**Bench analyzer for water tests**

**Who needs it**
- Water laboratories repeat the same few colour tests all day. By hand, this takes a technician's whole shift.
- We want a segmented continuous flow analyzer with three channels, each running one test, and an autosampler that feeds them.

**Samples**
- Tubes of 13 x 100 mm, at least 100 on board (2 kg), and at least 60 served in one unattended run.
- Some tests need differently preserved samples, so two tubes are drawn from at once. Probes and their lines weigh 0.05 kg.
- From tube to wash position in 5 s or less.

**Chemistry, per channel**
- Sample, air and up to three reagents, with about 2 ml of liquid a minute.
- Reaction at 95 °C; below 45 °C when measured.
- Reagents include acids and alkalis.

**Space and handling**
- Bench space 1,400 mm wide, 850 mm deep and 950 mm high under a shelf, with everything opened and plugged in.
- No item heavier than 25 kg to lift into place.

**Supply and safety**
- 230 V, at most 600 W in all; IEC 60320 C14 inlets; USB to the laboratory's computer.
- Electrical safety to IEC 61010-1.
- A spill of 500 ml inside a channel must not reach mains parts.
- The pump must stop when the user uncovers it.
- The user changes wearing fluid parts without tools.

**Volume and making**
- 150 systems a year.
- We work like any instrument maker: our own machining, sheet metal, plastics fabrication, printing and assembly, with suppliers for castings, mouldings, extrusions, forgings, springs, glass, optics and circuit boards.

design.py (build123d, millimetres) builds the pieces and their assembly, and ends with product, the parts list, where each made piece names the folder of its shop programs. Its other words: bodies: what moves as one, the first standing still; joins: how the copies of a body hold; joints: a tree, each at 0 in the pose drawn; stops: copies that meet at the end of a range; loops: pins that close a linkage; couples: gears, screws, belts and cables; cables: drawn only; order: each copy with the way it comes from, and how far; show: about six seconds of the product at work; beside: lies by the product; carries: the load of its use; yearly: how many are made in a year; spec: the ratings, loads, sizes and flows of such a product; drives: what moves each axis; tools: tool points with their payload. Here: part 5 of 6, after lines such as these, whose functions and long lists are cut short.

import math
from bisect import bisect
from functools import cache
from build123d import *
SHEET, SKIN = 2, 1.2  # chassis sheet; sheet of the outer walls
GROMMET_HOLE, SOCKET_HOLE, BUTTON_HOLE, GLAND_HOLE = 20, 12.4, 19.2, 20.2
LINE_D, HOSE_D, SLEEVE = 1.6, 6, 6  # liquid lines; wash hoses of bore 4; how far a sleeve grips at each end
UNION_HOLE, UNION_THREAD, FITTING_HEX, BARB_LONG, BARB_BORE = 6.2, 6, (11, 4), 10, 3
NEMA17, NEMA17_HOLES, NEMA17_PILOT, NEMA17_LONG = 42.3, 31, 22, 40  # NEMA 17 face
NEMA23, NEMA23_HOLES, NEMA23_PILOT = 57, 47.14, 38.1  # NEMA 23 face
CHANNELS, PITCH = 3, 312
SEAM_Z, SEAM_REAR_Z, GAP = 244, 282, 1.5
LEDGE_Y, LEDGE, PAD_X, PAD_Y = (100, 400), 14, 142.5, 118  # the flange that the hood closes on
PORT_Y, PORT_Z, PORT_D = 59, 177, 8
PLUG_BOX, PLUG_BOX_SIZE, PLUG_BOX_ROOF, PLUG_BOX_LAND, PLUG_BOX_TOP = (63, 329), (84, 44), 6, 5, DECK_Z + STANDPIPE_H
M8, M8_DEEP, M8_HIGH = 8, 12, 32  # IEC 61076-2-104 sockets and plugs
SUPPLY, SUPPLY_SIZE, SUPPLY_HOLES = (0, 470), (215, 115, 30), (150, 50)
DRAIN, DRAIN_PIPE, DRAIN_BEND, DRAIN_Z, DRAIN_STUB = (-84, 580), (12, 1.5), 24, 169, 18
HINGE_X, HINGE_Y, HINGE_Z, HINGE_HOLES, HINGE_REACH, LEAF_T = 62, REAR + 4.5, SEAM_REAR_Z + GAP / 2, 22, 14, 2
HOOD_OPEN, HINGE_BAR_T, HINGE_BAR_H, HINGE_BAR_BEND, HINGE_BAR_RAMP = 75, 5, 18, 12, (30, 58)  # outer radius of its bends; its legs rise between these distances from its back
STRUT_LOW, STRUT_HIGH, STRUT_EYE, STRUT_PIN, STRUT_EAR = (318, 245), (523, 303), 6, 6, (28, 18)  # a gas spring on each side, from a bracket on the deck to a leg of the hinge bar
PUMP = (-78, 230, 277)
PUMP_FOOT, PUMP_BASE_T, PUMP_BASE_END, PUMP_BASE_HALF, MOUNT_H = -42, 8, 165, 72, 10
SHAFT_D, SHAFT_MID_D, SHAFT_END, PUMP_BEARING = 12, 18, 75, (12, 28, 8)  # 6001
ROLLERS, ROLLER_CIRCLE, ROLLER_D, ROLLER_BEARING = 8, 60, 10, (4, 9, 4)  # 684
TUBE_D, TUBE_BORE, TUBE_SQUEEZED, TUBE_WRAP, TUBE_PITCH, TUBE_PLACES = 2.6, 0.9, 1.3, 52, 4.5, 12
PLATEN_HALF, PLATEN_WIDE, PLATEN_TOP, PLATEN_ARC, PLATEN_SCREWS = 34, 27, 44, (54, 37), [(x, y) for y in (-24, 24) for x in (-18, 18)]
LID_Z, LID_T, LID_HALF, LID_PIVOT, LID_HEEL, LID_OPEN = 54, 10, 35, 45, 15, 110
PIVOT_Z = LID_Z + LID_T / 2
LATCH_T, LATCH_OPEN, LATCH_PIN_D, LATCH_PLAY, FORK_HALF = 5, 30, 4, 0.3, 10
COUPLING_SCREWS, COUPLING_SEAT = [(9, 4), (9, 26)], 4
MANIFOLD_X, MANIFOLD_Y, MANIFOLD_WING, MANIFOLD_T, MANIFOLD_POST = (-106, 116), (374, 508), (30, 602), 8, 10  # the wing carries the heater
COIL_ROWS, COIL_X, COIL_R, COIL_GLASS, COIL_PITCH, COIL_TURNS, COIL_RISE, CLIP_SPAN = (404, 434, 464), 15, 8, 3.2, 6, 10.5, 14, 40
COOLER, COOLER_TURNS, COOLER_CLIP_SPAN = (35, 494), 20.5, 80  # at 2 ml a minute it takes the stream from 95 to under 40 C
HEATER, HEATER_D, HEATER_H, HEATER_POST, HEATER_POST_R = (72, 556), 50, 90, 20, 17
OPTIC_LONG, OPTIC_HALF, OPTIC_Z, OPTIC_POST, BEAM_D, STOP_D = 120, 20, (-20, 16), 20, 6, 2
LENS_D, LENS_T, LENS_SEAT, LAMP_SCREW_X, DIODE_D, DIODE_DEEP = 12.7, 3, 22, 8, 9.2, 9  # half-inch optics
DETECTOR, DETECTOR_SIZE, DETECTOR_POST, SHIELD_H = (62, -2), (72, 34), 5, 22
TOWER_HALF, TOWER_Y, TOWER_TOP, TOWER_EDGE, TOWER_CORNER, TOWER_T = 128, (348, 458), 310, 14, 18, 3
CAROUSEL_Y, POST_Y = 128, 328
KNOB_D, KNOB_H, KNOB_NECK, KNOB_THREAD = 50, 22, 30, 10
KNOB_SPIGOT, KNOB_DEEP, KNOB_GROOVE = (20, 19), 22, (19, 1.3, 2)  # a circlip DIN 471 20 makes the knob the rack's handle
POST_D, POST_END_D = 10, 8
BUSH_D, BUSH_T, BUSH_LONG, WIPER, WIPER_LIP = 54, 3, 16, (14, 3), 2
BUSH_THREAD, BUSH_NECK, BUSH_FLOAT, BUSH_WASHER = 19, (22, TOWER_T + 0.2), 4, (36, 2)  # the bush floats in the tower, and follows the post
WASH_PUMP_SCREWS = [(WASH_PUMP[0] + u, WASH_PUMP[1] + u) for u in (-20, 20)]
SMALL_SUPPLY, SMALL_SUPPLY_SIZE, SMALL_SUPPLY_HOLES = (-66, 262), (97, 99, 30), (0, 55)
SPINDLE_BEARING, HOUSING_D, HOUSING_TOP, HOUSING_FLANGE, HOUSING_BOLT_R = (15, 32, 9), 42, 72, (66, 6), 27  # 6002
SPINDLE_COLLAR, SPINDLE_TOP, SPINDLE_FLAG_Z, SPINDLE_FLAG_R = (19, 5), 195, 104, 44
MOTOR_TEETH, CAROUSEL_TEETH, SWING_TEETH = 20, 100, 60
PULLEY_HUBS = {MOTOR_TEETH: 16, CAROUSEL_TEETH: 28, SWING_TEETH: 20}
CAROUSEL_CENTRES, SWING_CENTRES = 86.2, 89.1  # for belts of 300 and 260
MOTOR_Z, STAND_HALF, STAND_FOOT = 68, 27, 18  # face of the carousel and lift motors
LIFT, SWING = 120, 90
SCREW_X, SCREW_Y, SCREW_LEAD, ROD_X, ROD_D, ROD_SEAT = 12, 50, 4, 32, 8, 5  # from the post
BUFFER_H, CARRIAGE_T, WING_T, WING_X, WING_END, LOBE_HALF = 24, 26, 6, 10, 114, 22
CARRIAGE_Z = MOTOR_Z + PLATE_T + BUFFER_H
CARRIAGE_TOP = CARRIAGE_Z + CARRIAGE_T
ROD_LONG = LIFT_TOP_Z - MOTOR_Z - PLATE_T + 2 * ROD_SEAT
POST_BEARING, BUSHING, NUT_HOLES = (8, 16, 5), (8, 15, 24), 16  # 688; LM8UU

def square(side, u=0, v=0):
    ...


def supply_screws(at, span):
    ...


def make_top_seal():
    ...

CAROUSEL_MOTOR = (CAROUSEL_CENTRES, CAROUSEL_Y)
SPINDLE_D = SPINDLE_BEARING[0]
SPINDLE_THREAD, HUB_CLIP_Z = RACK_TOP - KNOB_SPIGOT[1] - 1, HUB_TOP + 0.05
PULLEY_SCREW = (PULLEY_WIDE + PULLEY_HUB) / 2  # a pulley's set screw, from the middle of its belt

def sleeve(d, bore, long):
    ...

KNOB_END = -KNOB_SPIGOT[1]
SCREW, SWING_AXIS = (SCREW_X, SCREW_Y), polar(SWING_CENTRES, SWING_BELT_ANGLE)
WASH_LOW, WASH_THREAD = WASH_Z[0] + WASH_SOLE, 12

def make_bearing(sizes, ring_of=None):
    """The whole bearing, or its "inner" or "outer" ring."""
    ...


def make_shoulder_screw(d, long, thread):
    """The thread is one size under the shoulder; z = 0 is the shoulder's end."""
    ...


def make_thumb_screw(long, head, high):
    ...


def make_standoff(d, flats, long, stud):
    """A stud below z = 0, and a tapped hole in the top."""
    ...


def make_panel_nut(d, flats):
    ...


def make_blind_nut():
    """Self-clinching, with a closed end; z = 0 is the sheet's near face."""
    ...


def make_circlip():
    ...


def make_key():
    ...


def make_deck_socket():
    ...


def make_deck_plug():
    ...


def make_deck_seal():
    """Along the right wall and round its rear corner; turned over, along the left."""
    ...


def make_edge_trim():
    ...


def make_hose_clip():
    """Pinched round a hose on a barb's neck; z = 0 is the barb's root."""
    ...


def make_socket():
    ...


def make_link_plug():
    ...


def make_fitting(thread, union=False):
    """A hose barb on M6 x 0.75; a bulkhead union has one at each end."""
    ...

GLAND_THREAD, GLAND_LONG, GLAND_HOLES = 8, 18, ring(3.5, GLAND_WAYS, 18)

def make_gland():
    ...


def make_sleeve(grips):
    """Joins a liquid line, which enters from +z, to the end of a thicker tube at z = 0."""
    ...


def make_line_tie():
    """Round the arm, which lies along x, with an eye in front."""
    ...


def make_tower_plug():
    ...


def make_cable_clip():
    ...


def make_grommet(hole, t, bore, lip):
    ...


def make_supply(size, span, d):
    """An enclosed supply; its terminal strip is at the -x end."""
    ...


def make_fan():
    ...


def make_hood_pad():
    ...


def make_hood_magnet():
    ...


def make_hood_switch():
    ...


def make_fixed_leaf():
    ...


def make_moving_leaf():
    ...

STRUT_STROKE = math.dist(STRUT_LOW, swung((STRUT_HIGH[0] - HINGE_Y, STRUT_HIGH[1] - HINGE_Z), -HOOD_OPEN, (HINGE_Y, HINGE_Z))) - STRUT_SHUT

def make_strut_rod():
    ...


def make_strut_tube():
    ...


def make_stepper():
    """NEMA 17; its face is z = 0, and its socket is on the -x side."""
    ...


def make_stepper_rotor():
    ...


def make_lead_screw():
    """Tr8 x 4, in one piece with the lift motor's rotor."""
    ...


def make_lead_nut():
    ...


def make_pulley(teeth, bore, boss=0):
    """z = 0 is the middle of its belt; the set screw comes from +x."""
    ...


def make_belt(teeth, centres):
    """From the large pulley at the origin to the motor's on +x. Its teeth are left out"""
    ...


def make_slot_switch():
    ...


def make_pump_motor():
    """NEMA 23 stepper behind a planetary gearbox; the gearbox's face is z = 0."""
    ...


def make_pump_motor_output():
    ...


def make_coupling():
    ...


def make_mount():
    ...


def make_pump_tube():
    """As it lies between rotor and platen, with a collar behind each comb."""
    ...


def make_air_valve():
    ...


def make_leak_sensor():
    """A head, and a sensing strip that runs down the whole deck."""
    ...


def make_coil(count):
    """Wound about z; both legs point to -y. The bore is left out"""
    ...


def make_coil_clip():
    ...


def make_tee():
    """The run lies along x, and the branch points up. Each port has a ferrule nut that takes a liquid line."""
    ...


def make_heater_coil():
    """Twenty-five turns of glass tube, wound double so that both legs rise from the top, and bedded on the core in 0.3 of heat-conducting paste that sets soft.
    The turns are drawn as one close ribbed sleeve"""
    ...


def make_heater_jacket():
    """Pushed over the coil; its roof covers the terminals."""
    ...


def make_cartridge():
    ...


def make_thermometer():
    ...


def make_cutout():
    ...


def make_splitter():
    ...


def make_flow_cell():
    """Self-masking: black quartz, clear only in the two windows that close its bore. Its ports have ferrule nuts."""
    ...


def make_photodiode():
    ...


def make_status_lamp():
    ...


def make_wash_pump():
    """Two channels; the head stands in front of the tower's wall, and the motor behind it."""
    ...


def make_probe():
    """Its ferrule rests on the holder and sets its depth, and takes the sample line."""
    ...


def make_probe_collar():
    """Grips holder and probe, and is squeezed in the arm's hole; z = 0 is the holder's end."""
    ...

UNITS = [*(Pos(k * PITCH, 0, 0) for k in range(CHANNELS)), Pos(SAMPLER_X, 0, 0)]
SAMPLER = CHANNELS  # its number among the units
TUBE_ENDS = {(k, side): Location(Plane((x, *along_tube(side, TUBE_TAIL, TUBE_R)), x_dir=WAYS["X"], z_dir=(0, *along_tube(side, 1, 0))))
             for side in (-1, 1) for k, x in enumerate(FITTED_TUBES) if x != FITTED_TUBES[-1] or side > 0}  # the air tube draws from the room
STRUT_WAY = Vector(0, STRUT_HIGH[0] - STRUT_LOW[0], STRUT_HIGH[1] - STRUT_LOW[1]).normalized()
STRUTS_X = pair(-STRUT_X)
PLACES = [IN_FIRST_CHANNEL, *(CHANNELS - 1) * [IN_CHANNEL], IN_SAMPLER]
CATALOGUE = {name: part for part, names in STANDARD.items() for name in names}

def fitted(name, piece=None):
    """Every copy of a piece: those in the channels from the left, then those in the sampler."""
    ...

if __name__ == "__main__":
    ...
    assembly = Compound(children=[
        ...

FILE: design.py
        *fitted("Union nut", make_panel_nut(6, 9)),  # Union nut
        *fitted("Tube gland", make_gland()),  # Tube gland
        *fitted("Gland nut", make_panel_nut(20, 24)),  # Gland nut
        *fitted("Rotor key", make_key()),  # Rotor key
        *fitted("Roller bearing", make_bearing(ROLLER_BEARING)),  # Roller bearing
        *fitted("Pump bearing inner ring", make_bearing(PUMP_BEARING, "inner")),  # Pump bearing inner ring
        *fitted("Pump bearing outer ring", make_bearing(PUMP_BEARING, "outer")),  # Pump bearing outer ring
        *fitted("Coupling", make_coupling()),  # Coupling
        *fitted("Pump motor", make_pump_motor()),  # Pump motor
        *fitted("Pump motor output", make_pump_motor_output()),  # Pump motor output
        *fitted("Index switch", make_slot_switch()),  # Index switch
        *fitted("Pump tube", make_pump_tube()),  # Pump tube
        *fitted("Pump sleeve", make_sleeve(TUBE_D)),  # Pump sleeve
        *fitted("Platen screw", make_shoulder_screw(5, LID_Z + LID_T - PLATEN_TOP, 8)),  # Platen screw
        *fitted("Pump mount", make_mount()),  # Pump mount
        *fitted("Heater coil", make_heater_coil()),  # Heater coil
        *fitted("Heater jacket", make_heater_jacket()),  # Heater jacket
        *fitted("Heater sleeve", make_sleeve(COIL_GLASS)),  # Heater sleeve
        *fitted("Heater post", make_standoff(4, 9, HEATER_POST, 7)),  # Heater post
        *fitted("Cartridge heater", make_cartridge()),  # Cartridge heater
        *fitted("Thermometer", make_thermometer()),  # Thermometer
        *fitted("Thermal cut-out", make_cutout()),  # Thermal cut-out
        *fitted("Flow cell", make_flow_cell()),  # Flow cell
        *fitted("Lens", sleeve(LENS_D, 0, LENS_T)),  # Lens
        *fitted("Filter", sleeve(LENS_D, 0, LENS_T)),  # Filter
        *fitted("Beam splitter", make_splitter()),  # Beam splitter
        *fitted("Photodiode", make_photodiode()),  # Photodiode
        *fitted("Cell screw", make_thumb_screw(16, 12, 5)),  # Cell screw
        *fitted("Detector post", make_standoff(3, 5.5, DETECTOR_POST, 6)),  # Detector post
        *fitted("Photometer post", make_standoff(4, 7, OPTIC_POST, 6)),  # Photometer post
        *fitted("Link socket", make_socket()),  # Link socket
        *fitted("Link plug", make_link_plug()),  # Link plug
        *fitted("Port grommet", make_grommet(PORT_D, SKIN, 4, 0.8)),  # Port grommet
        *fitted("Hood pad", make_hood_pad()),  # Hood pad
        *fitted("Hood magnet", make_hood_magnet()),  # Hood magnet
        *fitted("Hood switch", make_hood_switch()),  # Hood switch
        *fitted("Bulkhead grommet", make_grommet(GROMMET_HOLE, SHEET, 14, 2)),  # Bulkhead grommet
        *fitted("Edge trim", make_edge_trim()),  # Edge trim
        *fitted("Deck seal", make_deck_seal()),  # Deck seal
        *fitted("Deck socket", make_deck_socket()),  # Deck socket
        *fitted("Deck plug", make_deck_plug()),  # Deck plug
        *fitted("Supply", make_supply(SUPPLY_SIZE, SUPPLY_HOLES, 4)),  # Supply
        *fitted("Fan", make_fan()),  # Fan
        *fitted("Deck nut", make_blind_nut()),  # Deck nut
        *fitted("Leak sensor", make_leak_sensor()),  # Leak sensor
        *fitted("Air valve", make_air_valve()),  # Air valve
        *fitted("Manifold post", make_standoff(4, 7, MANIFOLD_POST, 6)),  # Manifold post
        *fitted("Manifold screw", make_thumb_screw(16, 14, 5)),  # Manifold screw
        *fitted("Injection tee", make_tee()),  # Injection tee
        *fitted("Debubbler", make_tee()),  # Debubbler
        *fitted("Sample splitter", make_tee()),  # Sample splitter
        *fitted("Line clip", make_cable_clip()),  # Line clip
        *fitted("Coil clip", make_coil_clip()),  # Coil clip
        *fitted("Mixing coil", make_coil(COIL_TURNS)),  # Mixing coil
        *fitted("Cooling coil", make_coil(COOLER_TURNS)),  # Cooling coil
        *fitted("Coil sleeve", make_sleeve(COIL_GLASS)),  # Coil sleeve
        *fitted("Fixed leaf", make_fixed_leaf()),  # Fixed leaf
        *fitted("Moving leaf", make_moving_leaf()),  # Moving leaf
        *fitted("Gas spring rod", make_strut_rod()),  # Gas spring rod
        *fitted("Gas spring tube", make_strut_tube()),  # Gas spring tube
        *fitted("Upper strut screw, thread lock", make_shoulder_screw(STRUT_PIN, STRUT_EYE, 6)),  # Upper strut screw, thread lock
        *fitted("Lower strut screw, thread lock", make_shoulder_screw(STRUT_PIN, STRUT_EYE, 6)),  # Lower strut screw, thread lock
        *fitted("Spindle bearing inner ring", make_bearing(SPINDLE_BEARING, "inner")),  # Spindle bearing inner ring
        *fitted("Spindle bearing outer ring", make_bearing(SPINDLE_BEARING, "outer")),  # Spindle bearing outer ring
        *fitted("Spindle washer", sleeve(18, 6.4, 1.6)),  # Spindle washer
        *fitted("Carousel pulley", make_pulley(CAROUSEL_TEETH, SPINDLE_D)),  # Carousel pulley
        *fitted("Carousel belt", make_belt(CAROUSEL_TEETH, CAROUSEL_CENTRES)),  # Carousel belt
        *fitted("Carousel switch", make_slot_switch()),  # Carousel switch
        *fitted("Hub key", make_key()),  # Hub key
        *fitted("Knob clip", make_circlip()),  # Knob clip
        *fitted("Carousel motor", make_stepper()),  # Carousel motor
        *fitted("Carousel motor rotor", make_stepper_rotor()),  # Carousel motor rotor
        *fitted("Carousel pinion", make_pulley(MOTOR_TEETH, 5)),  # Carousel pinion
        *fitted("Lift motor", make_stepper()),  # Lift motor
        *fitted("Lead screw", make_lead_screw()),  # Lead screw
        *fitted("Lead nut", make_lead_nut()),  # Lead nut
        *fitted("Guide rod", sleeve(ROD_D, 0, ROD_LONG)),  # Guide rod
        *fitted("Lower buffer", sleeve(16, ROD_D - 0.3, BUFFER_H)),  # Lower buffer
        *fitted("Upper buffer", sleeve(16, ROD_D - 0.3, BUFFER_H)),  # Upper buffer
        *fitted("Linear bushing", sleeve(BUSHING[1], ROD_D + 0.04, BUSHING[2])),  # Linear bushing
        *fitted("Lift switch", make_slot_switch()),  # Lift switch
        *fitted("Cable clip", make_cable_clip()),  # Cable clip
        *fitted("Lead clip", make_cable_clip()),  # Lead clip
        *fitted("Tower plug", make_tower_plug()),  # Tower plug
        *fitted("Post bearing inner ring", make_bearing(POST_BEARING, "inner")),  # Post bearing inner ring
        *fitted("Post bearing outer ring", make_bearing(POST_BEARING, "outer")),  # Post bearing outer ring
        *fitted("Post pulley", make_pulley(SWING_TEETH, POST_END_D, boss=10.4)),  # Post pulley
        *fitted("Swing motor", make_stepper()),  # Swing motor
        *fitted("Swing motor rotor", make_stepper_rotor()),  # Swing motor rotor
        *fitted("Swing pinion", make_pulley(MOTOR_TEETH, 5)),  # Swing pinion
        *fitted("Swing belt", make_belt(SWING_TEETH, SWING_CENTRES)),  # Swing belt
        *fitted("Swing switch", make_slot_switch()),  # Swing switch
        *fitted("Bush nut", make_panel_nut(BUSH_THREAD, 24)),  # Bush nut
        *fitted("Bush washer", sleeve(BUSH_WASHER[0], BUSH_THREAD + 0.5, BUSH_WASHER[1])),  # Bush washer
        *fitted("Wiper ring", sleeve(WIPER[0], POST_D - 0.5, WIPER[1])),  # Wiper ring
        *fitted("Arm lock screw", make_thumb_screw(8, 8, 5.5)),  # Arm lock screw
        *fitted("Probe", make_probe()),  # Probe
        *fitted("Probe collar", make_probe_collar()),  # Probe collar
        *fitted("Line tie", make_line_tie()),  # Line tie
        *fitted("Top seal", make_top_seal()),  # Top seal
        *fitted("USB socket", make_socket()),  # USB socket
        *fitted("Sampler supply", make_supply(SMALL_SUPPLY_SIZE, SMALL_SUPPLY_HOLES, 3)),  # Sampler supply
        *fitted("Status lamp", make_status_lamp()),  # Status lamp
        *fitted("Wash pump", make_wash_pump()),  # Wash pump
        *fitted("Wash barb", make_fitting(WASH_THREAD)),  # Wash barb
        *fitted("Hose clip", make_hose_clip()),  # Hose clip
        *fitted("Foot nut"),  # Foot nut
        *fitted("Sill nut"),  # Sill nut
        *fitted("Sill screw"),  # Sill screw
        *fitted("Rear panel nut"),  # Rear panel nut
        *fitted("Inlet nut"),  # Inlet nut
        *fitted("Inlet screw"),  # Inlet screw
        *fitted("Earth stud"),  # Earth stud
        *fitted("Earth nut"),  # Earth nut
        *fitted("Panel screw"),  # Panel screw
        *fitted("Wall screw"),  # Wall screw
        *fitted("Index set screw"),  # Index set screw
        *fitted("Coupling screw, thread lock"),  # Coupling screw, thread lock
        *fitted("Pump motor screw, thread lock"),  # Pump motor screw, thread lock
        *fitted("Pump dowel"),  # Pump dowel
        *fitted("Pump screw, thread lock"),  # Pump screw, thread lock
        *fitted("Index switch screw"),  # Index switch screw
        *fitted("Comb screw"),  # Comb screw
        *fitted("Latch pin"),  # Latch pin
        *fitted("Rod clip"),  # Rod clip
        *fitted("Lid stop"),  # Lid stop
        *fitted("Mount screw, thread lock"),  # Mount screw, thread lock
        *fitted("Heater screw"),  # Heater screw
        *fitted("Cartridge set screw"),  # Cartridge set screw
        *fitted("Cut-out screw"),  # Cut-out screw
        *fitted("Lamp"),  # Lamp
        *fitted("Lamp set screw"),  # Lamp set screw
        *fitted("Photometer lid screw"),  # Photometer lid screw
        *fitted("Photometer screw"),  # Photometer screw
        *fitted("Detector screw"),  # Detector screw
        *fitted("Shield screw"),  # Shield screw
        *fitted("Hatch screw"),  # Hatch screw
        *fitted("Front bulkhead nut"),  # Front bulkhead nut
        *fitted("Middle bulkhead nut"),  # Middle bulkhead nut
        *fitted("Fan nut"),  # Fan nut
        *fitted("Rim nut"),  # Rim nut
        *fitted("Strut nut"),  # Strut nut
        *fitted("Bulkhead screw"),  # Bulkhead screw
        *fitted("Supply screw"),  # Supply screw
        *fitted("Board standoff"),  # Board standoff
        *fitted("Hatch standoff"),  # Hatch standoff
        *fitted("Board screw"),  # Board screw
        *fitted("Fan bracket screw, thread lock"),  # Fan bracket screw, thread lock
        *fitted("Fan screw, thread lock"),  # Fan screw, thread lock
        *fitted("Band screw"),  # Band screw
        *fitted("Deck screw"),  # Deck screw
        *fitted("Rim screw"),  # Rim screw
        *fitted("Rail screw"),  # Rail screw
        *fitted("Strut bracket screw, thread lock"),  # Strut bracket screw, thread lock
        *fitted("Valve screw"),  # Valve screw
        *fitted("Hood screw"),  # Hood screw
        *fitted("Hinge screw, thread lock"),  # Hinge screw, thread lock
        *fitted("Strut insert"),  # Strut insert
        *fitted("Strut block screw, thread lock"),  # Strut block screw, thread lock
        *fitted("Strut washer"),  # Strut washer
        *fitted("Spindle screw, thread lock"),  # Spindle screw, thread lock
        *fitted("Housing screw, thread lock"),  # Housing screw, thread lock
        *fitted("Carousel pulley set screw, thread lock"),  # Carousel pulley set screw, thread lock
        *fitted("Carousel flag"),  # Carousel flag
        *fitted("Carousel switch screw"),  # Carousel switch screw
        *fitted("Carousel switch nut"),  # Carousel switch nut
        *fitted("Switch post screw"),  # Switch post screw
        *fitted("Drive pin"),  # Drive pin
        *fitted("Hub clip"),  # Hub clip
        *fitted("Arm pin"),  # Arm pin
        *fitted("Stand screw, thread lock"),  # Stand screw, thread lock
        *fitted("Carousel motor screw, thread lock"),  # Carousel motor screw, thread lock
        *fitted("Carousel pinion set screw, thread lock"),  # Carousel pinion set screw, thread lock
        *fitted("Lift side screw, thread lock"),  # Lift side screw, thread lock
        *fitted("Lift foot screw, thread lock"),  # Lift foot screw, thread lock
        *fitted("Lift motor screw, thread lock"),  # Lift motor screw, thread lock
        *fitted("Lead nut screw, thread lock"),  # Lead nut screw, thread lock
        *fitted("Lift switch screw"),  # Lift switch screw
        *fitted("Lift flag"),  # Lift flag
        *fitted("Post pulley set screw, thread lock"),  # Post pulley set screw, thread lock
        *fitted("Swing motor screw, thread lock"),  # Swing motor screw, thread lock
        *fitted("Swing pinion set screw, thread lock"),  # Swing pinion set screw, thread lock
        *fitted("Swing flag"),  # Swing flag
        *fitted("Swing switch screw"),  # Swing switch screw
        *fitted("Swing switch nut"),  # Swing switch nut
        *fitted("Strip screw"),  # Strip screw
        *fitted("Lift side nut"),  # Lift side nut
        *fitted("Loop strip nut"),  # Loop strip nut
        *fitted("Loop strip screw, thread lock"),  # Loop strip screw, thread lock
        *fitted("Loop clamp screw, thread lock"),  # Loop clamp screw, thread lock
        *fitted("Block set screw, thread lock"),  # Block set screw, thread lock
        *fitted("Sampler supply screw"),  # Sampler supply screw
        *fitted("Floor nut"),  # Floor nut
        *fitted("Pillar screw"),  # Pillar screw
        *fitted("Top screw"),  # Top screw
        *fitted("Tower insert"),  # Tower insert
        *fitted("Tower screw"),  # Tower screw
        *fitted("Wash pump screw"),  # Wash pump screw
        *fitted("Wash station screw"),  # Wash station screw
        *fitted("Barb seal"),  # Barb seal
        *fitted("Tower hatch insert"),  # Tower hatch insert
        *fitted("Tower hatch screw"),  # Tower hatch screw
    ])


# ---------------------------------------------------------------- what the pieces are
WHITE, BLACK, DARK, STEEL, ZINC, ALLOY = "#f3f3f3 paint", "#141415 plastic", "#2a2b2d plastic", "stainless steel", "zinc steel", "aluminium"
ANODISED = "#c9cbcd anodised aluminium"
DC01, INOX, FREE_INOX, AL6061, AL5052, POM = "steel DC01", "stainless steel 304", "stainless steel 303", "aluminium 6061-T6", "aluminium 5052-H32", "acetal (POM)"
MADE = {
    (DC01, WHITE): ("Body", "Rear panel", "Hatch", "Sampler wall", "Sampler rear panel"),
    (DC01, ZINC): ("Floor", "Front bulkhead", "Middle bulkhead", "Fan bracket", "Detector shield", "Sampler floor", "Motor stand", "Switch post",
                   "Lift side", "Switch strip", "Loop strip"),
    (DC01, "#141415 paint"): ("Photometer lid",),
    (INOX, STEEL): ("Deck", "Drain pipe", "Latch", "Hinge bar", "Left rail", "Right rail", "Strut bracket"),
    (FREE_INOX, STEEL): ("Rotor shaft", "Roller", "Pump rod", "Spindle"),
    (FREE_INOX, "blackened steel"): ("Post",),
    (INOX, "bright stainless steel"): ("Platen spring",),
    (AL5052, "#6a6b6e paint"): ("Sampler top",),
    (AL6061, ALLOY): ("Heater core", "Top pillar"),
    (AL6061, ANODISED): ("Pump base", "Left cheek", "Right cheek", "Motor plate", "Rotor disc", "Platen lid", "Spindle housing", "Hub", "Lift base", "Lift top", "Carriage"),
    (AL6061, "#141415 anodised aluminium"): ("Photometer body", "Lamp holder", "Arm"),
    ("brass C360", "#a8966c brass"): ("Arm block",),
    ("brass C360", "brass"): ("Catch roller",),
    ("ABS", "#f3f3f3 plastic"): ("Hood", "Tower cover", "Tower hatch", "Tower block"),
    ("ABS", BLACK): ("Window frame",),
    ("acrylic", BLACK): ("Window", "Insert", "Tower wedge"),
    ("acrylic", "clear"): ("Manifold plate",),
    ("acrylic", "#93a3e0 plastic"): ("Wash station", "Wash sole"),
    ("HDPE", BLACK): ("Plinth", "Sampler plinth"),
    ("ABS", DARK): ("Band",),
    ("PA12", "#f3f3f3 plastic"): ("Strut block", "Coaming", "Hose duct", "Loop clamp"),
    ("PVC", "#dedee0 plastic"): ("Rack floor", "Rack disc", "Rack spacer"),
    ("PVC", "#4c4d50 plastic"): ("Rack collar", "Rack column", "Spill collar", "Standpipe", "Plug box"),
    (POM, "#f3f3f3 plastic"): ("Knob", "Post bush", "Probe holder", "Platen"),
    (POM, BLACK): ("Comb", "Index disc"),
    ("FR4", "green"): ("Control board", "Detector board", "Sampler board"),
}


def thread(male, d, pitch, a, b, spots=((0, 0),)):
    return [{"male": male, "d": d, "pitch": pitch, "from": [*spot, a], "to": [*spot, b]} for spot in spots]


def bought(name, material, finish, grams=None, *threads, **more):
    return {"bought": name, "material": material, "finish": finish, **({"grams": grams} if grams else {}), **({"threads": sum(threads, [])} if threads else {}), **more}

def pulley(teeth, bore, hub, grams):
    screw = [{"male": False, "d": 3, "pitch": 0.5, "from": [hub / 2, 0, PULLEY_SCREW], "to": [bore / 2, 0, PULLEY_SCREW]}]
    return bought(f"GT2 toothed pulley, {teeth} teeth, bore {bore}", "aluminium", ALLOY, grams, screw)


RUBBER, PLASTIC, GREY = "black rubber", "black plastic", "grey plastic"
HARD_INOX = "stainless steel A286, hardened"  # of clinch nuts that go into sheet of 304
STEPPER, LEAD_SCREW = "NEMA 17 stepper motor 42 x 40, 1.8 deg, 0.4 N m, 1.5 A, 2.8 mH", "NEMA 17 stepper motor 42 x 40, 0.4 N m, 1.5 A, 2.8 mH, with lead screw Tr8x4 and nut"
GEARED = "NEMA 23 stepper motor 57 x 56, 0.9 N m, 1.5 A, with planetary gearbox 10:1"
BUTTON, HINGE, GAS_SPRING = "latching push button 19 mm, 24 V, with ring", "stainless hinge 40 x 40", "gas spring 6/15, 20 N, stroke 120, with eyes"
SLOT_SWITCH = bought("slotted optical home switch 5 V, with leads", "PC", PLASTIC, 3)
STEPPER_HOLES = thread(False, 3, 0.5, 0, -5, square(NEMA17_HOLES))
PANEL_NUT = bought("panel nut M19 x 1", "brass", "nickel", None, thread(False, 19, 1, 0, 3))
SOCKET_THREADS = (thread(True, 12, 1, 0, -9), thread(True, 12, 1, 8, 2))
CABLE_CLIP = bought("self-adhesive cable clip 18 x 14", "PA6", "white plastic")
BUFFER = bought("rubber buffer sleeve 16 x 8 x 24", "rubber", RUBBER)
STRUT_SCREW = bought("shoulder screw 6 x 6, M5 x 6", "stainless steel", STEEL, None, thread(True, 5, 0.8, 0, -6))
GLASS_SLEEVE = bought("silicone reducing sleeve, bores 3 and 1.5", "silicone", "#f3f3f3 rubber")
TEE_STUD = thread(True, 4, 0.7, 0, -MANIFOLD_T)
BOUGHT = {
    "Foot": bought("rubber foot 26 x 12 with stud M6", "steel", RUBBER, 14, thread(True, 6, 1, 0, 17)),
    "Button": bought(BUTTON, "stainless steel", STEEL, 22, thread(True, 19, 1, 0, -22)),
    "Button cap": bought(BUTTON, "PC", "#ffffff plastic", 2),
    "Button nut": PANEL_NUT,
    "Bush nut": PANEL_NUT,
    "Mains inlet": bought("IEC C14 mains inlet 250 V 4 A with fuse, filter and switch", "PA6", PLASTIC, 70),
    "Inlet boot": bought("insulating boot for the terminals of an inlet 47 x 27", "rubber", RUBBER),
    "Earth lug": bought("ring terminal M4", "copper", "tin"),
    "Link socket": bought("GX12 panel socket, 4 pins, for RS-485", "brass", "nickel", 8, *SOCKET_THREADS),
    "USB socket": bought("USB panel socket, M12", "brass", "nickel", 8, SOCKET_THREADS[0]),
    "Link plug": bought("GX12 cable plug, 4 pins, keyed", "brass", "nickel", 14, thread(False, 12, 1, 2.5, 8)),
    "Deck socket": bought("M8 panel socket with seal and leads, IP67, keyed, 3 to 8 pins, up to 4 A", "brass", "nickel", 5, thread(True, M8, 1, 0, -PLUG_BOX_ROOF), thread(True, M8, 1, 10, 3)),
    "Deck plug": bought("M8 cable plug, IP67, keyed, 3 to 8 pins, up to 4 A", "PA6", PLASTIC, 6, thread(False, M8, 1, 4, 10)),
    "Socket nut": bought("panel nut M12 x 1", "brass", "nickel", None, thread(False, 12, 1, 0, 3)),
    "Tube gland": bought("gland M20 x 1.5 with a seal for five lines of 1.6", "PP", GREY, 9, thread(True, 20, 1.5, 0, -GLAND_THREAD)),
    "Gland nut": bought("lock nut M20 x 1.5", "PP", GREY, None, thread(False, 20, 1.5, 0, 3)),
    "Union": bought("bulkhead union M6 x 0.75 for hose 4 x 6", "PP", "white plastic", None, thread(True, 6, 0.75, 0, -UNION_THREAD)),
    "Union nut": bought("lock nut M6 x 0.75", "PP", "white plastic", None, thread(False, 6, 0.75, 0, 3)),
    "Wash barb": bought("barb M6 x 0.75 for hose 4 x 6", "PP", "white plastic", None, thread(True, 6, 0.75, 0, -WASH_THREAD)),
    "Deck nut": bought("closed-end self-clinching nut M4, hardened, for stainless sheet", HARD_INOX, STEEL, None, thread(False, 4, 0.7, -0.9, 7.5)),
    "Cable clip": CABLE_CLIP,
    "Line clip": CABLE_CLIP,
    "Lead clip": CABLE_CLIP,
    "Hose clip": bought("one-ear hose clip 7, band 5 x 0.5", "stainless steel", STEEL, flexible=True),
    "Line tie": bought("cable tie 2.5 with an eye", "PA6", PLASTIC, flexible=True),
    "Tower plug": bought("in-line plug and socket, 4 pins, keyed, 24 V 3 A, in a self-adhesive holder", "PA6", "white plastic", 3),
    "Top seal": bought("self-adhesive EPDM foam strip 8 x 2", "foam", RUBBER, 4),
    "Deck seal": bought("self-adhesive closed-cell EPDM foam strip 8 x 4", "foam", RUBBER, 3),
    "Edge trim": bought("self-adhesive edge trim for sheet of 2", "rubber", RUBBER),
    "Hood switch": bought("reed switch 20 x 4 x 4, normally open, 15 to 20 AT, 24 V 0.5 A, with leads", "ABS", PLASTIC, 2),
    "Hood magnet": bought("block magnet NdFeB N42, 20 x 5 x 5, magnetised through 5, epoxy coated", "steel", "black paint", 4),
    "Bulkhead grommet": bought("cable grommet for a hole of 20", "rubber", RUBBER),
    "Port grommet": bought("tube grommet for a hole of 8", "rubber", RUBBER),
    "Hood pad": bought("self-adhesive rubber pad 24 x 12 x 1.5", "rubber", GREY),
    "Supply": bought("enclosed power supply 230 V to 24 V, 200 W", "aluminium", ALLOY, 660, thread(False, 4, 0.7, 0, 6, supply_screws((0, 0), SUPPLY_HOLES))),
    "Sampler supply": bought("enclosed power supply 230 V to 24 V, 75 W", "aluminium", ALLOY, 250, thread(False, 3, 0.5, 0, 6, supply_screws((0, 0), SMALL_SUPPLY_HOLES))),
    "Fan": bought("fan 80 x 25, 24 V 2 W", "PBT", PLASTIC, 80),
    "Fixed leaf": bought(HINGE, "stainless steel", STEEL),
    "Moving leaf": bought(HINGE, "stainless steel", STEEL),
    "Gas spring rod": bought(GAS_SPRING, "steel", "chrome", 30),
    "Gas spring tube": bought(GAS_SPRING, "steel", "black paint", 90),
    "Upper strut screw, thread lock": STRUT_SCREW,
    "Lower strut screw, thread lock": STRUT_SCREW,
    "Platen screw": bought("shoulder screw 5 x 20, M4 x 8", "stainless steel", STEEL, None, thread(True, 4, 0.7, 0, -8)),
    "Rotor key": bought("parallel key DIN 6885 A 4 x 4 x 8", "stainless steel", STEEL),
    "Hub key": bought("parallel key DIN 6885 A 4 x 4 x 8", "stainless steel", STEEL),
    "Roller bearing": {"bought": "BEARING 684"},
    **{f"{where} bearing {side} ring": {"bought": f"BEARING {size}"} for where, size in (("Pump", 6001), ("Spindle", 6002), ("Post", 688)) for side in ("inner", "outer")},
    "Coupling": bought("flexible jaw coupling 25 x 30, 5 N m, clamping 12 to 10", "aluminium", ALLOY, 32,
                       [{"male": False, "d": 3, "pitch": 0.5, "from": [x, -0.5, z], "to": [x, -8, z]} for x, z in COUPLING_SCREWS]),
    "Pump motor": bought(GEARED, "steel", "black paint", 1350, thread(False, 5, 0.8, 0, -10, square(NEMA23_HOLES))),
    "Pump motor output": bought(GEARED, "steel", "steel", 60),
    "Index switch": SLOT_SWITCH,
    "Pump tube": bought("collared peristaltic pump tube, bore 0.9", "silicone", "#efe3b8 rubber", tube=TUBE_D),
    "Pump sleeve": bought("silicone reducing sleeve, bores 2.4 and 1.5", "silicone", "#f3f3f3 rubber"),
    "Coil sleeve": GLASS_SLEEVE,
    "Heater sleeve": GLASS_SLEEVE,
    "Pump mount": bought("anti-vibration mount 15 x 10, M4 stud and socket", "steel", RUBBER, 6, thread(True, 4, 0.7, 0, -6), thread(False, 4, 0.7, MOUNT_H, MOUNT_H - 6)),
    "Air valve": bought("solenoid pinch valve for tube 0.8 x 1.6, 24 V 4 W", "steel", PLASTIC, 110),
    "Leak sensor": bought("leak sensor 5 V with a self-adhesive sensing strip 480 x 8", "PVC", GREY, 8),
    "Manifold post": bought("hexagon standoff M4 x 10, stud and socket", "stainless steel", STEEL, None, thread(True, 4, 0.7, 0, -6), thread(False, 4, 0.7, MANIFOLD_POST, 1)),
    "Photometer post": bought("hexagon standoff M4 x 20, stud and socket", "stainless steel", STEEL, None, thread(True, 4, 0.7, 0, -6), thread(False, 4, 0.7, OPTIC_POST, OPTIC_POST - 9)),
    "Manifold screw": bought("knurled thumb screw M4 x 16", "stainless steel", STEEL, None, thread(True, 4, 0.7, 0, -16)),
    "Injection tee": bought("injection tee with ferrule nuts for 1.6 tubing, stud M4", "PEEK", "#c9b28a plastic", 3, TEE_STUD),
    "Sample splitter": bought("stream splitter with ferrule nuts for 1.6 tubing, stud M4", "PEEK", "#c9b28a plastic", 3, TEE_STUD),
    "Debubbler": bought("debubbler with ferrule nuts for 1.6 tubing, stud M4", "PEEK", "#c9b28a plastic", 3, TEE_STUD),
    "Coil clip": bought("spring clip for 19, stud M4", "PA6", PLASTIC, 2, TEE_STUD, flexible=True),
    "Mixing coil": bought("borosilicate mixing coil, 10 turns, bore 2", "glass", "clear", 7),
    "Cooling coil": bought("borosilicate mixing coil, 20 turns, bore 2", "glass", "clear", 13),
    "Heater post": bought("phenolic insulating standoff M4 x 20, stud and socket", "bakelite", "brown plastic", 4, thread(True, 4, 0.7, 0, -7), thread(False, 4, 0.7, HEATER_POST, HEATER_POST - 9)),
    "Heater coil": bought("borosilicate reaction coil, 25 turns, bore 2", "glass", "clear", 40),
    "Heater jacket": bought("silicone foam insulating cap 76 x 55 x 124", "foam", "#b5523a rubber", 65),
    "Cartridge heater": bought("cartridge heater 10 x 50, 24 V 80 W", "stainless steel", STEEL, 22),
    "Thermometer": bought("Pt1000 temperature sensor, screw-in M4", "stainless steel", STEEL, 4, thread(True, 4, 0.7, 0, -11)),
    "Thermal cut-out": bought("thermal cut-out KSD301, 120 C, 10 A", "bakelite", PLASTIC, 6),
    "Lens": bought("condenser lens 12.7, f 20", "glass", "clear"),
    "Filter": bought("interference filter 12.7", "glass", "clear"),
    "Beam splitter": bought("beam splitter cube 10", "glass", "clear"),
    "Flow cell": bought("self-masking black quartz flow cell, aperture 1.5, light path 30, with ferrule nuts", "glass", "#141415 plastic"),
    "Photodiode": bought("silicon photodiode TO-5, with shielded lead", "steel", "nickel", 2),
    "Cell screw": bought("nylon thumb screw M4 x 16", "PA6", "white plastic", None, thread(True, 4, 0.7, 0, -16)),
    "Detector post": bought("hexagon standoff M3 x 5, stud and socket", "brass", "nickel", None, thread(True, 3, 0.5, 0, -6), thread(False, 3, 0.5, DETECTOR_POST, 0.2)),
    "Spindle washer": bought("large washer ISO 7093 M6", "steel", ZINC),
    "Bush washer": bought("nylon washer 19.5 x 36 x 2", "PA6", "white plastic"),
    "Knob clip": bought("circlip DIN 471 20 x 1.2", "stainless steel", STEEL, flexible=True),
    "Carousel pulley": pulley(CAROUSEL_TEETH, SPINDLE_D, PULLEY_HUBS[CAROUSEL_TEETH], 65),
    "Post pulley": pulley(SWING_TEETH, POST_END_D, PULLEY_HUBS[SWING_TEETH], 26),
    "Carousel pinion": pulley(MOTOR_TEETH, 5, PULLEY_HUBS[MOTOR_TEETH], 6),
    "Swing pinion": pulley(MOTOR_TEETH, 5, PULLEY_HUBS[MOTOR_TEETH], 6),
    "Carousel belt": bought("GT2 toothed belt 300 x 6", "rubber", RUBBER, 3),
    "Swing belt": bought("GT2 toothed belt 260 x 6", "rubber", RUBBER, 3),
    "Carousel motor": bought(STEPPER, "steel", "black paint", 210, STEPPER_HOLES),
    "Carousel motor rotor": bought(STEPPER, "steel", "steel", 70),
    "Swing motor": bought(STEPPER, "steel", "black paint", 210, STEPPER_HOLES),
    "Swing motor rotor": bought(STEPPER, "steel", "steel", 70),
    "Lift motor": bought(LEAD_SCREW, "steel", "black paint", 210, STEPPER_HOLES),
    "Lead screw": bought(LEAD_SCREW, "stainless steel", STEEL, 135),
    "Lead nut": bought(LEAD_SCREW, "brass", "brass", 12),
    "Carousel switch": SLOT_SWITCH,
    "Lift switch": SLOT_SWITCH,
    "Swing switch": SLOT_SWITCH,
    "Guide rod": bought("hardened and ground guide shaft 8 h6 x 204", "hardened shaft steel", "chrome"),
    "Linear bushing": bought("stainless linear ball bushing LM8UU", "stainless steel", STEEL, 14),
    "Lower buffer": BUFFER,
    "Upper buffer": BUFFER,
    "Wiper ring": bought("felt wiper ring 9.5 x 14 x 3", "felt", GREY),
    "Arm lock screw": bought("brass thumb screw M4 x 8", "brass", "#a8966c brass", None, thread(True, 4, 0.7, 0, -8)),
    "Probe": bought("sample probe 2.4 x 1 with a ferrule for 1.6 tubing, PTFE-coated stainless", "stainless steel", "blackened steel"),
    "Probe collar": bought("silicone reducing sleeve, bores 3.5 and 2, wall 0.75, 50 Shore A", "silicone", "#f3f3f3 rubber"),
    "Status lamp": bought("LED indicator lamp, 10 mA, smoked lens 18 x 8, with leads", "PC", PLASTIC, 4),
    "Wash pump": bought("two-channel peristaltic wash pump 24 V 6 W", "PP", DARK, 320,
                        [{"male": False, "d": 4, "pitch": 0.7, "from": [x, TOWER_Y[0], z], "to": [x, TOWER_Y[0] - 8, z]} for x, z in WASH_PUMP_SCREWS]),
}
STAINLESS = ("ISO7380", "ISO4762", "ISO4026", "ISO2338", "ISO7089")  # screws, pins and washers, against spills
PIECES = {
    **{name: {"folder": name.lower().replace(" ", "_"), "material": material, "finish": finish} for (material, finish), names in MADE.items() for name in names},
    **{name: {"bought": part + " A2" * part.startswith(STAINLESS)} for name, part in CATALOGUE.items()},
    **BOUGHT,
}
PIECES["Rod clip"]["material"] = PIECES["Hub clip"]["material"] = "stainless steel"
PIECES["Rim nut"]["material"] = PIECES["Strut nut"]["material"] = HARD_INOX
PIECES["Barb seal"]["material"] = "rubber EPDM"
PIECES["Spindle"]["threads"] = thread(True, KNOB_THREAD, 1.5, SPINDLE_TOP, SPINDLE_THREAD)
PIECES["Knob"]["threads"] = thread(False, KNOB_THREAD, 1.5, KNOB_END, KNOB_END + KNOB_DEEP)
PIECES["Post bush"]["threads"] = thread(True, BUSH_THREAD, 1, -BUSH_LONG, -BUSH_NECK[1] - 1.6)


# ---------------------------------------------------------------- how they hold and move
def copies(unit, *names):
    """The names of the copies of these pieces in one unit."""
    return [f"{name}-{sum(len(places.get(name, ())) for places in PLACES[:unit]) + k + 1}" for name in names for k in range(len(PLACES[unit].get(name, ())))]


def one(unit, name, k=0):
    return copies(unit, name)[k]


def joined(unit, *rows):
    """Each copy of the first piece is joined to its share of the second."""
    pairs = [(copies(unit, a), copies(unit, b), how) for a, b, how in rows]
    return [[copy, hosts[k * len(hosts) // len(guests)], how] for guests, hosts, how in pairs for k, copy in enumerate(guests)]


def spot(unit, x, y, z):
    return [x + UNITS[unit].position.X, y, z]


def hinge(name, base, at, axis, **more):
    return {"name": name, "type": "hinge", "on": base, "moves": name, "at": at, "axis": axis, **more}


def in_pump(unit, y, z):
    return spot(unit, PUMP[0], PUMP[1] + y, PUMP[2] + z)


UP, DOWN, LEFT, RIGHT, FRONT, BACK = [0, 0, 1], [0, 0, -1], [-1, 0, 0], [1, 0, 0], [0, -1, 0], [0, 1, 0]
bodies, joins, joints, stops, loops, drives = {"frame": []}, [], [], [], [], []
for c in range(CHANNELS):
    hood, pump, platen, latch = (f"{name} {c + 1}" for name in ("hood", "pump", "platen", "latch"))
    springs = list(zip(copies(c, "Gas spring rod"), copies(c, "Gas spring tube")))
    bodies |= {
        hood: copies(c, "Hood", "Window", "Window frame", "Hinge bar", "Moving leaf", "Hood screw", "Hood magnet", "Strut block", "Strut insert", "Strut block screw, thread lock",
                     "Upper strut screw, thread lock"),
        pump: copies(c, "Rotor shaft", "Rotor key", "Rotor disc", "Roller bearing", "Roller", "Pump bearing inner ring", "Index disc", "Index set screw", "Coupling", "Coupling screw, thread lock",
                     "Pump motor output"),
        platen: copies(c, "Platen lid", "Platen", "Platen spring", "Platen screw", "Latch pin"),
        latch: copies(c, "Latch"),
    }
    joints += [
        # Below 13 degrees the hood's weight shuts it, and the magnets hold it; above, the gas springs lift it.
        hinge(hood, "frame", spot(c, 0, HINGE_Y, HINGE_Z), LEFT, range=[0, HOOD_OPEN], holds_by=list(springs[0])),
        hinge(pump, "frame", in_pump(c, 0, 0), LEFT),
        hinge(platen, "frame", in_pump(c, LID_PIVOT, PIVOT_Z), LEFT, range=[0, LID_OPEN], after={hood: HOOD_OPEN, latch: LATCH_OPEN}, holds_by="hand"),
        hinge(latch, platen, in_pump(c, -LID_PIVOT, PIVOT_Z), LEFT, range=[0, LATCH_OPEN], after={hood: HOOD_OPEN}, holds_by="hand"),
    ]
    for side, x, spring in zip(("", "right "), STRUTS_X, springs):
        rod, tube = (f"{side}strut {name} {c + 1}" for name in ("rod", "tube"))
        bodies |= {rod: [spring[0]], tube: [spring[1]]}
        joints += [hinge(rod, "frame", spot(c, x, *STRUT_LOW), LEFT),
                   {"name": tube, "type": "slide", "on": rod, "moves": tube, "at": spot(c, x, *STRUT_LOW), "axis": list(STRUT_WAY), "range": [0, STRUT_STROKE]}]
        loops += [{"between": [tube, hood], "at": spot(c, x, *STRUT_HIGH), "axis": RIGHT}]
    stops += [{"joint": joint, "at": at, "between": between} for joint, at, between in (
        (hood, 0, [one(c, "Hood"), one(c, "Hood pad")]), (hood, HOOD_OPEN, list(springs[0][::-1])),
        (platen, 0, copies(c, "Platen lid", "Left cheek")), (platen, LID_OPEN, [one(c, "Platen lid"), one(c, "Lid stop")]),
        (latch, 0, copies(c, "Latch", "Catch roller")), (latch, LATCH_OPEN, copies(c, "Latch", "Platen lid")))]
    drives += [{"joint": pump, "by": copies(c, "Pump motor", "Pump motor output"), "rated": 4.5, "peak": 7, "speed": 90}]
    # Bearings sit in seats N7 and, but for the rollers', on shafts k5; their inner rings are drawn at the shaft's size
    joins += joined(
        c, ("Front bulkhead nut", "Front bulkhead", "press"), ("Middle bulkhead nut", "Middle bulkhead", "press"), ("Fan nut", "Fan bracket", "press"),
        *((nut, "Rear panel", "press") for nut in ("Rear panel nut", "Inlet nut")), *((nut, "Deck", "press") for nut in ("Deck nut", "Rim nut")),
        ("Hood magnet", "Hood", "glue"), ("Foot nut", "Floor", "press"), ("Sill nut", "Body", "press"), ("Hatch standoff", "Hatch", "press"), ("Earth stud", "Rear panel", "press"),
        ("Insert", "Body", "glue"), ("Hood pad", "Body", "glue"), ("Port grommet", "Body", "snap"), ("Hood switch", "Body", "glue"), ("Line clip", "Body", "glue"),
        ("Drain pipe", "Deck", "weld"), ("Standpipe", "Deck", "glue"), ("Plug box", "Deck", "glue"), ("Leak sensor", "Deck", "glue"), ("Strut nut", "Strut bracket", "press"),
        ("Deck seal", "Body", "glue"), ("Bulkhead grommet", "Front bulkhead", "snap"), ("Edge trim", "Middle bulkhead", "glue"), ("Inlet boot", "Mains inlet", "press"),
        ("Window frame", "Hood", "glue"), ("Window", "Window frame", "glue"), ("Strut block", "Hood", "glue"), ("Strut insert", "Strut block", "press"),
        ("Roller bearing", "Rotor disc", "press"), ("Pump bearing inner ring", "Rotor shaft", "press"), ("Rotor key", "Rotor shaft", "press"),
        ("Coupling", "Rotor shaft", "clamp"), ("Coupling", "Pump motor output", "clamp"), ("Pump dowel", "Pump base", "press"),
        ("Latch pin", "Platen lid", "press"), ("Heater coil", "Heater core", "glue"), ("Heater jacket", "Heater coil", "press"), ("Heater sleeve", "Heater coil", "press"),
        ("Lamp", "Lamp holder", "glue"), ("Beam splitter", "Photometer body", "glue"), ("Photodiode", "Photometer body", "glue"))
    joins += [[part, copies(c, "Mixing coil", "Cooling coil")[k // 2], how] for name, how in (("Coil clip", "clamp"), ("Coil sleeve", "press")) for k, part in enumerate(copies(c, name))]
    joins += [[part, one(c, "Pump tube", k), "press"] for part, (k, _) in zip(copies(c, "Pump sleeve"), TUBE_ENDS)]
    joins += [[outer, one(c, f"{which} cheek"), "press"] for name in ("Pump bearing outer ring", "Lid stop") for outer, which in zip(copies(c, name), ("Left", "Right"))]

S = SAMPLER
bodies |= {
    "carousel": copies(S, "Spindle", "Spindle bearing inner ring", "Spindle washer", "Spindle screw, thread lock", "Carousel pulley", "Carousel pulley set screw, thread lock", "Carousel flag", "Hub key", "Hub",
                       "Hub clip", "Drive pin", "Rack floor", "Rack disc", "Rack collar", "Rack column", "Rack spacer", "Knob", "Knob clip"),
    "carousel motor": copies(S, "Carousel motor rotor", "Carousel pinion", "Carousel pinion set screw, thread lock"),
    "lift": copies(S, "Carriage", "Linear bushing", "Lead nut", "Lead nut screw, thread lock", "Lift flag", "Post bearing outer ring", "Swing motor", "Swing motor screw, thread lock", "Swing belt",
                   "Switch strip", "Strip screw", "Swing switch", "Swing switch screw", "Swing switch nut", "Lead clip", "Loop strip", "Loop strip nut", "Loop strip screw, thread lock")
    + copies(S, "Loop clamp")[1::2] + copies(S, "Loop clamp screw, thread lock")[2:],
    "lift screw": copies(S, "Lead screw"),
    "swing": copies(S, "Post", "Post bearing inner ring", "Post pulley", "Post pulley set screw, thread lock", "Swing flag", "Arm block", "Block set screw, thread lock", "Arm", "Arm pin",
                    "Arm lock screw", "Line tie", "Probe holder", "Probe", "Probe collar"),
    "swing motor": copies(S, "Swing motor rotor", "Swing pinion", "Swing pinion set screw, thread lock"),
}
joints += [
    hinge("carousel", "frame", spot(S, 0, CAROUSEL_Y, HOUSING_TOP), UP),
    hinge("carousel motor", "frame", spot(S, *CAROUSEL_MOTOR, MOTOR_Z), UP),
    {"name": "lift", "type": "slide", "on": "frame", "moves": "lift", "at": spot(S, SCREW_X, POST_Y + SCREW_Y, CARRIAGE_Z), "axis": UP, "range": [0, LIFT]},
    hinge("lift screw", "frame", spot(S, SCREW_X, POST_Y + SCREW_Y, MOTOR_Z), UP),
    hinge("swing", "lift", spot(S, 0, POST_Y, CARRIAGE_TOP), UP, range=[0, SWING], after={"lift": LIFT}),
    hinge("swing motor", "lift", spot(S, SWING_AXIS[0], POST_Y + SWING_AXIS[1], CARRIAGE_Z), UP),
]
stops += [{"joint": "lift", "at": at, "between": [one(S, "Carriage"), one(S, buffer)]} for at, buffer in ((0, "Lower buffer"), (LIFT, "Upper buffer"))]
couples = [
    {"follows": "carousel motor", "drive": "carousel", "between": copies(S, "Carousel pinion", "Carousel pulley"), "belt": one(S, "Carousel belt")},
    {"follows": "swing motor", "drive": "swing", "between": copies(S, "Swing pinion", "Post pulley"), "belt": one(S, "Swing belt")},
    {"follows": "lift screw", "drive": "lift", "ratio": -360 / SCREW_LEAD, "between": copies(S, "Lead screw", "Lead nut"), "unit": True},
]
drives += [
    {"joint": "carousel", "by": copies(S, "Carousel motor", "Carousel motor rotor"), "rated": 1, "peak": 1.6, "speed": 60},
    {"joint": "lift", "by": copies(S, "Lift motor", "Lead screw"), "rated": 45, "peak": 120, "speed": 100},
    {"joint": "swing", "by": copies(S, "Swing motor", "Swing motor rotor"), "rated": 0.5, "peak": 0.9, "speed": 90},
]
joins += joined(
    S, ("Foot nut", "Sampler floor", "press"), ("Sill nut", "Sampler wall", "press"), ("Board standoff", "Sampler floor", "press"), ("Earth stud", "Sampler rear panel", "press"),
    ("Tower hatch insert", "Tower cover", "press"), ("Tower insert", "Tower block", "press"), ("Tower block", "Tower cover", "glue"), ("Tower wedge", "Tower cover", "glue"), ("Status lamp", "Tower cover", "glue"),
    ("Spill collar", "Sampler top", "glue"), ("Wash sole", "Wash station", "glue"), ("Coaming", "Sampler top", "glue"), ("Top seal", "Sampler wall", "glue"),
    ("Floor nut", "Sampler floor", "press"), ("Rear panel nut", "Sampler rear panel", "press"), ("Inlet nut", "Sampler rear panel", "press"),
    ("Carousel switch nut", "Switch post", "press"), ("Swing switch nut", "Switch strip", "press"),
    ("Spindle bearing outer ring", "Spindle housing", "press"), ("Carousel flag", "Spindle", "press"), ("Hub key", "Spindle", "press"),
    ("Drive pin", "Hub", "press"), ("Rack collar", "Rack floor", "glue"), ("Rack spacer", "Rack floor", "glue"), ("Rack disc", "Rack column", "glue"), ("Rack collar", "Rack disc", "glue"),
    ("Guide rod", "Lift base", "press"), ("Linear bushing", "Carriage", "glue"), ("Lift flag", "Carriage", "press"), ("Lower buffer", "Lift base", "glue"), ("Upper buffer", "Lift top", "glue"),
    ("Post bearing outer ring", "Carriage", "press"), ("Swing flag", "Post", "press"),
    ("Arm pin", "Arm block", "press"), ("Line tie", "Arm", "tie"), ("Probe collar", "Probe holder", "press"), ("Probe collar", "Probe", "press"), ("Probe collar", "Arm", "press"),
    ("Knob clip", "Knob", "snap"), ("Inlet boot", "Mains inlet", "press"), ("Hose duct", "Tower cover", "glue"), ("Loop strip nut", "Loop strip", "press"))
# Spindle and post: the lower inner ring is a slip fit, set with anaerobic retaining compound once the upper bearing is home, so neither bearing is pressed through its balls.
joins += [[inner, one(S, shaft), how] for shaft in ("Spindle", "Post") for inner, how in zip(copies(S, f"{shaft} bearing inner ring"), ("glue", "press"))]
joins += [[stuck, one(S, "Lift side"), "glue"] for stuck in copies(S, "Tower plug", "Cable clip")]
joins += [[nut, one(S, "Lift side", 1), "press"] for nut in copies(S, "Lift side nut")]
joins += [[clip, host, "glue"] for clip, host in zip(copies(S, "Lead clip"), copies(S, "Carriage", "Swing motor"))]
joins += [[spacer, disc, "glue"] for spacer in copies(S, "Rack spacer") for disc in copies(S, "Rack disc")]


# ---------------------------------------------------------------- order of assembly
def group(unit, title, *rows):
    """Steps that build something aside. A row is a piece, or several that go in together, with the way it comes from and how far;
    a piece alone comes in along its own axis. A row may also hold a group, and a way may be a path of several moves."""
    steps, later = [], []
    for row in rows:
        what, way, travel = (row, None, 45) if isinstance(row, str) else row
        if isinstance(what, list):
            later += what
            moves = {tuple(way or UP): [f"@{what[-1]['group']}"]}
        else:
            moves = {}
            for name in what.split(" + "):
                name, _, only = name.partition(" #")
                for k, (copy, at) in enumerate(zip(copies(unit, name), PLACES[unit].get(name, ()))):
                    if not only or k * 2 // len(PLACES[unit][name]) == int(only):
                        moves.setdefault(way(at) if callable(way) else way if way == "wound" else tuple(way or (round(v, 4) for v in at.z_axis.direction)), []).append(copy)
        for move, names in moves.items():
            how = {"in_place": move} if move == "wound" else {"path": [*map(list, move)]} if isinstance(move[0], tuple) else {"from": list(move), "travel": travel}
            steps.append({"put": names, **(how if steps else {})})
    return [*later, {"group": f"{title} {unit + 1}" if unit < CHANNELS else f"sampler {title}", "steps": steps}]


def under_ledge(at):
    return (0, 0, 10), (-math.copysign(LEDGE, at.position.X), 0, 0), (0, 0, SEAM_REAR_Z)


def over_rim(side):
    return (0, -3, 0), (-side * LEDGE, 0, 0), (0, 0, 80)


def out_of_window(at):
    inward = at.z_axis.direction.X
    return (round(15 * inward), 0, 0), (0, 0, 25), (round(45 * inward), -150, 0), (0, 0, 175)


def past_pump_base(at):
    return tuple(round(v, 3) for v in at.z_axis.direction * (SLEEVE + 1)), (0, math.copysign(40, at.z_axis.direction.Y), 0)


def rear_fittings(sockets):
    return ["Rear panel nut", "Inlet nut", ("Earth stud", BACK, 20), "Earth lug #0", "Earth nut #0", "Earth lug #1", "Earth nut #1", ("Mains inlet", BACK, 60), "Inlet screw",
            ("Inlet boot", FRONT, 30), *sockets, "Socket nut"]


def channel_order(c):
    front = group(c, "front bulkhead", "Front bulkhead", "Front bulkhead nut")
    bracket = group(c, "fan bracket", "Fan bracket", "Fan nut", "Fan", "Fan screw, thread lock")
    heater = group(c, "heater", "Heater core", ("Heater post", DOWN, 20), ("Cartridge heater", UP, 60), "Cartridge set screw", "Thermometer", "Thermal cut-out", "Cut-out screw",
                   ("Heater coil", UP, 115), ("Heater jacket", UP, 140), "Heater sleeve")
    middle = group(c, "middle bulkhead", "Middle bulkhead", "Middle bulkhead nut", ("Edge trim", "wound", 0), (bracket, BACK, 110), "Fan bracket screw, thread lock")
    hatch = group(c, "hatch", "Hatch", ("Hatch standoff", BACK, 20), "Control board", "Board screw")
    panel = group(c, "rear panel", "Rear panel", *rear_fittings(["Link socket"]))
    body = group(c, "body", "Body", ("Sill nut", under_ledge, 0), ("Insert", BACK, 30), "Button + Button cap", "Button nut", "Port grommet", "Hood pad", "Hood switch", "Line clip",
                 ("Deck seal", "wound", 0))
    discs = [group(c, f"{side} rotor disc", f"Rotor disc #{k}", (f"Roller bearing #{k}", way, 15)) for k, (side, way) in enumerate((("left", RIGHT), ("right", LEFT)))]
    base = group(c, "pump base", "Pump base", "Index switch", "Index switch screw")
    motor = group(c, "pump drive", "Motor plate", ("Pump motor + Pump motor output", RIGHT, 45), "Pump motor screw, thread lock")
    lid = group(c, "platen", "Platen", "Platen spring", ("Platen lid", UP, 30), "Platen screw")
    pump = group(c, "pump", "Rotor shaft", "Rotor key", (discs[0], LEFT, 30), ("Roller", RIGHT, 120), (discs[1], RIGHT, 60), ("Pump bearing inner ring + Pump bearing outer ring", None, 50),
                 ("Left cheek", LEFT, 20), ("Comb", RIGHT, 120), ("Right cheek", RIGHT, 50), "Lid stop", "Comb screw", ("Index disc", RIGHT, 35), "Index set screw", "Coupling",
                 (base, DOWN, 30), (motor, RIGHT, 100), "Pump dowel", "Pump screw, thread lock", "Coupling screw, thread lock", ("Pump tube", "wound", 0),
                 ("Pump sleeve", past_pump_base, 0), (lid, UP, 60), ("Catch roller", FRONT, 30), ("Pump rod", LEFT, 105), ("Rod clip", UP, 20), ("Latch", FRONT, 40), ("Latch pin", LEFT, 60))
    manifold = group(c, "manifold", "Manifold plate", "Injection tee", "Debubbler", "Coil clip", ("Mixing coil + Cooling coil", UP, 30), "Coil sleeve", (heater, UP, 60), "Heater screw")
    lamp = group(c, "lamp", "Lamp holder", ("Lamp", LEFT, 25))
    photometer = group(c, "photometer", "Photometer body", "Beam splitter", ("Lens", LEFT, 30), ("Filter", LEFT, 30), (lamp, LEFT, 30), "Lamp set screw", "Photodiode", "Flow cell", "Cell screw",
                       "Photometer lid", "Photometer lid screw", "Detector post", "Detector board", "Detector screw", ("Detector shield", BACK, 30), "Shield screw")
    box = group(c, "plug box", "Plug box", "Deck socket")
    deck = group(c, "deck", "Deck", "Deck nut", ("Rim nut", ((0, -10, 0), (0, 0, 60)), 0), ("Drain pipe", DOWN, 30), "Standpipe", ("Air valve", UP, 70), "Valve screw", (box, UP, 30),
                 "Leak sensor", "Manifold post", "Photometer post", "Sample splitter")
    struts = [group(c, f"{side} strut", f"Strut bracket #{k}", f"Strut nut #{k}", f"Strut washer #{k}", (f"Gas spring rod #{k} + Gas spring tube #{k}", UP, 60),
                    f"Lower strut screw, thread lock #{k}") for k, side in enumerate(("left", "right"))]
    blocks = [group(c, f"{side} strut block", f"Strut block #{k}", f"Strut insert #{k}") for k, side in enumerate(("left", "right"))]
    hood = group(c, "hood", "Hood", ("Window frame", DOWN, 200), ("Hinge bar", DOWN, 70), ("Fixed leaf + Moving leaf", BACK, 30), "Hood screw",
                 *((block, DOWN, 130) for block in blocks), "Strut block screw, thread lock", ("Hood magnet", DOWN, 30))
    return group(c, "channel", "Floor", "Foot nut", ("Plinth", DOWN, 20), ("Foot", DOWN, 30), "Supply", "Supply screw", (front, UP, 130),
                 (middle, UP, 200), "Bulkhead screw", ("Bulkhead grommet", FRONT, 20), (panel, UP, 200), "Panel screw", (body, UP, 280), "Sill screw",
                 (deck, ((0, -DRAIN_STUB - 6, 0), (0, 0, 180)), 0), "Deck screw", "Rim screw", "Wall screw", ("Left rail", over_rim(-1), 0), ("Right rail", over_rim(1), 0), "Rail screw",
                 "Pump mount", "Tube gland", "Gland nut", ("Band", UP, 100), "Band screw",
                 (pump, UP, 70), "Mount screw, thread lock", (manifold, UP, 70), "Manifold screw", (photometer, UP, 80),
                 ("Photometer screw", UP, 60), *((strut, UP, 80) for strut in struts), "Strut bracket screw, thread lock", "Deck plug", (hood, UP, 170), "Hinge screw, thread lock",
                 ("Upper strut screw, thread lock", out_of_window, 0),
                 ("Window", UP, 130), (hatch, BACK, 60), "Hatch screw", "Link plug")
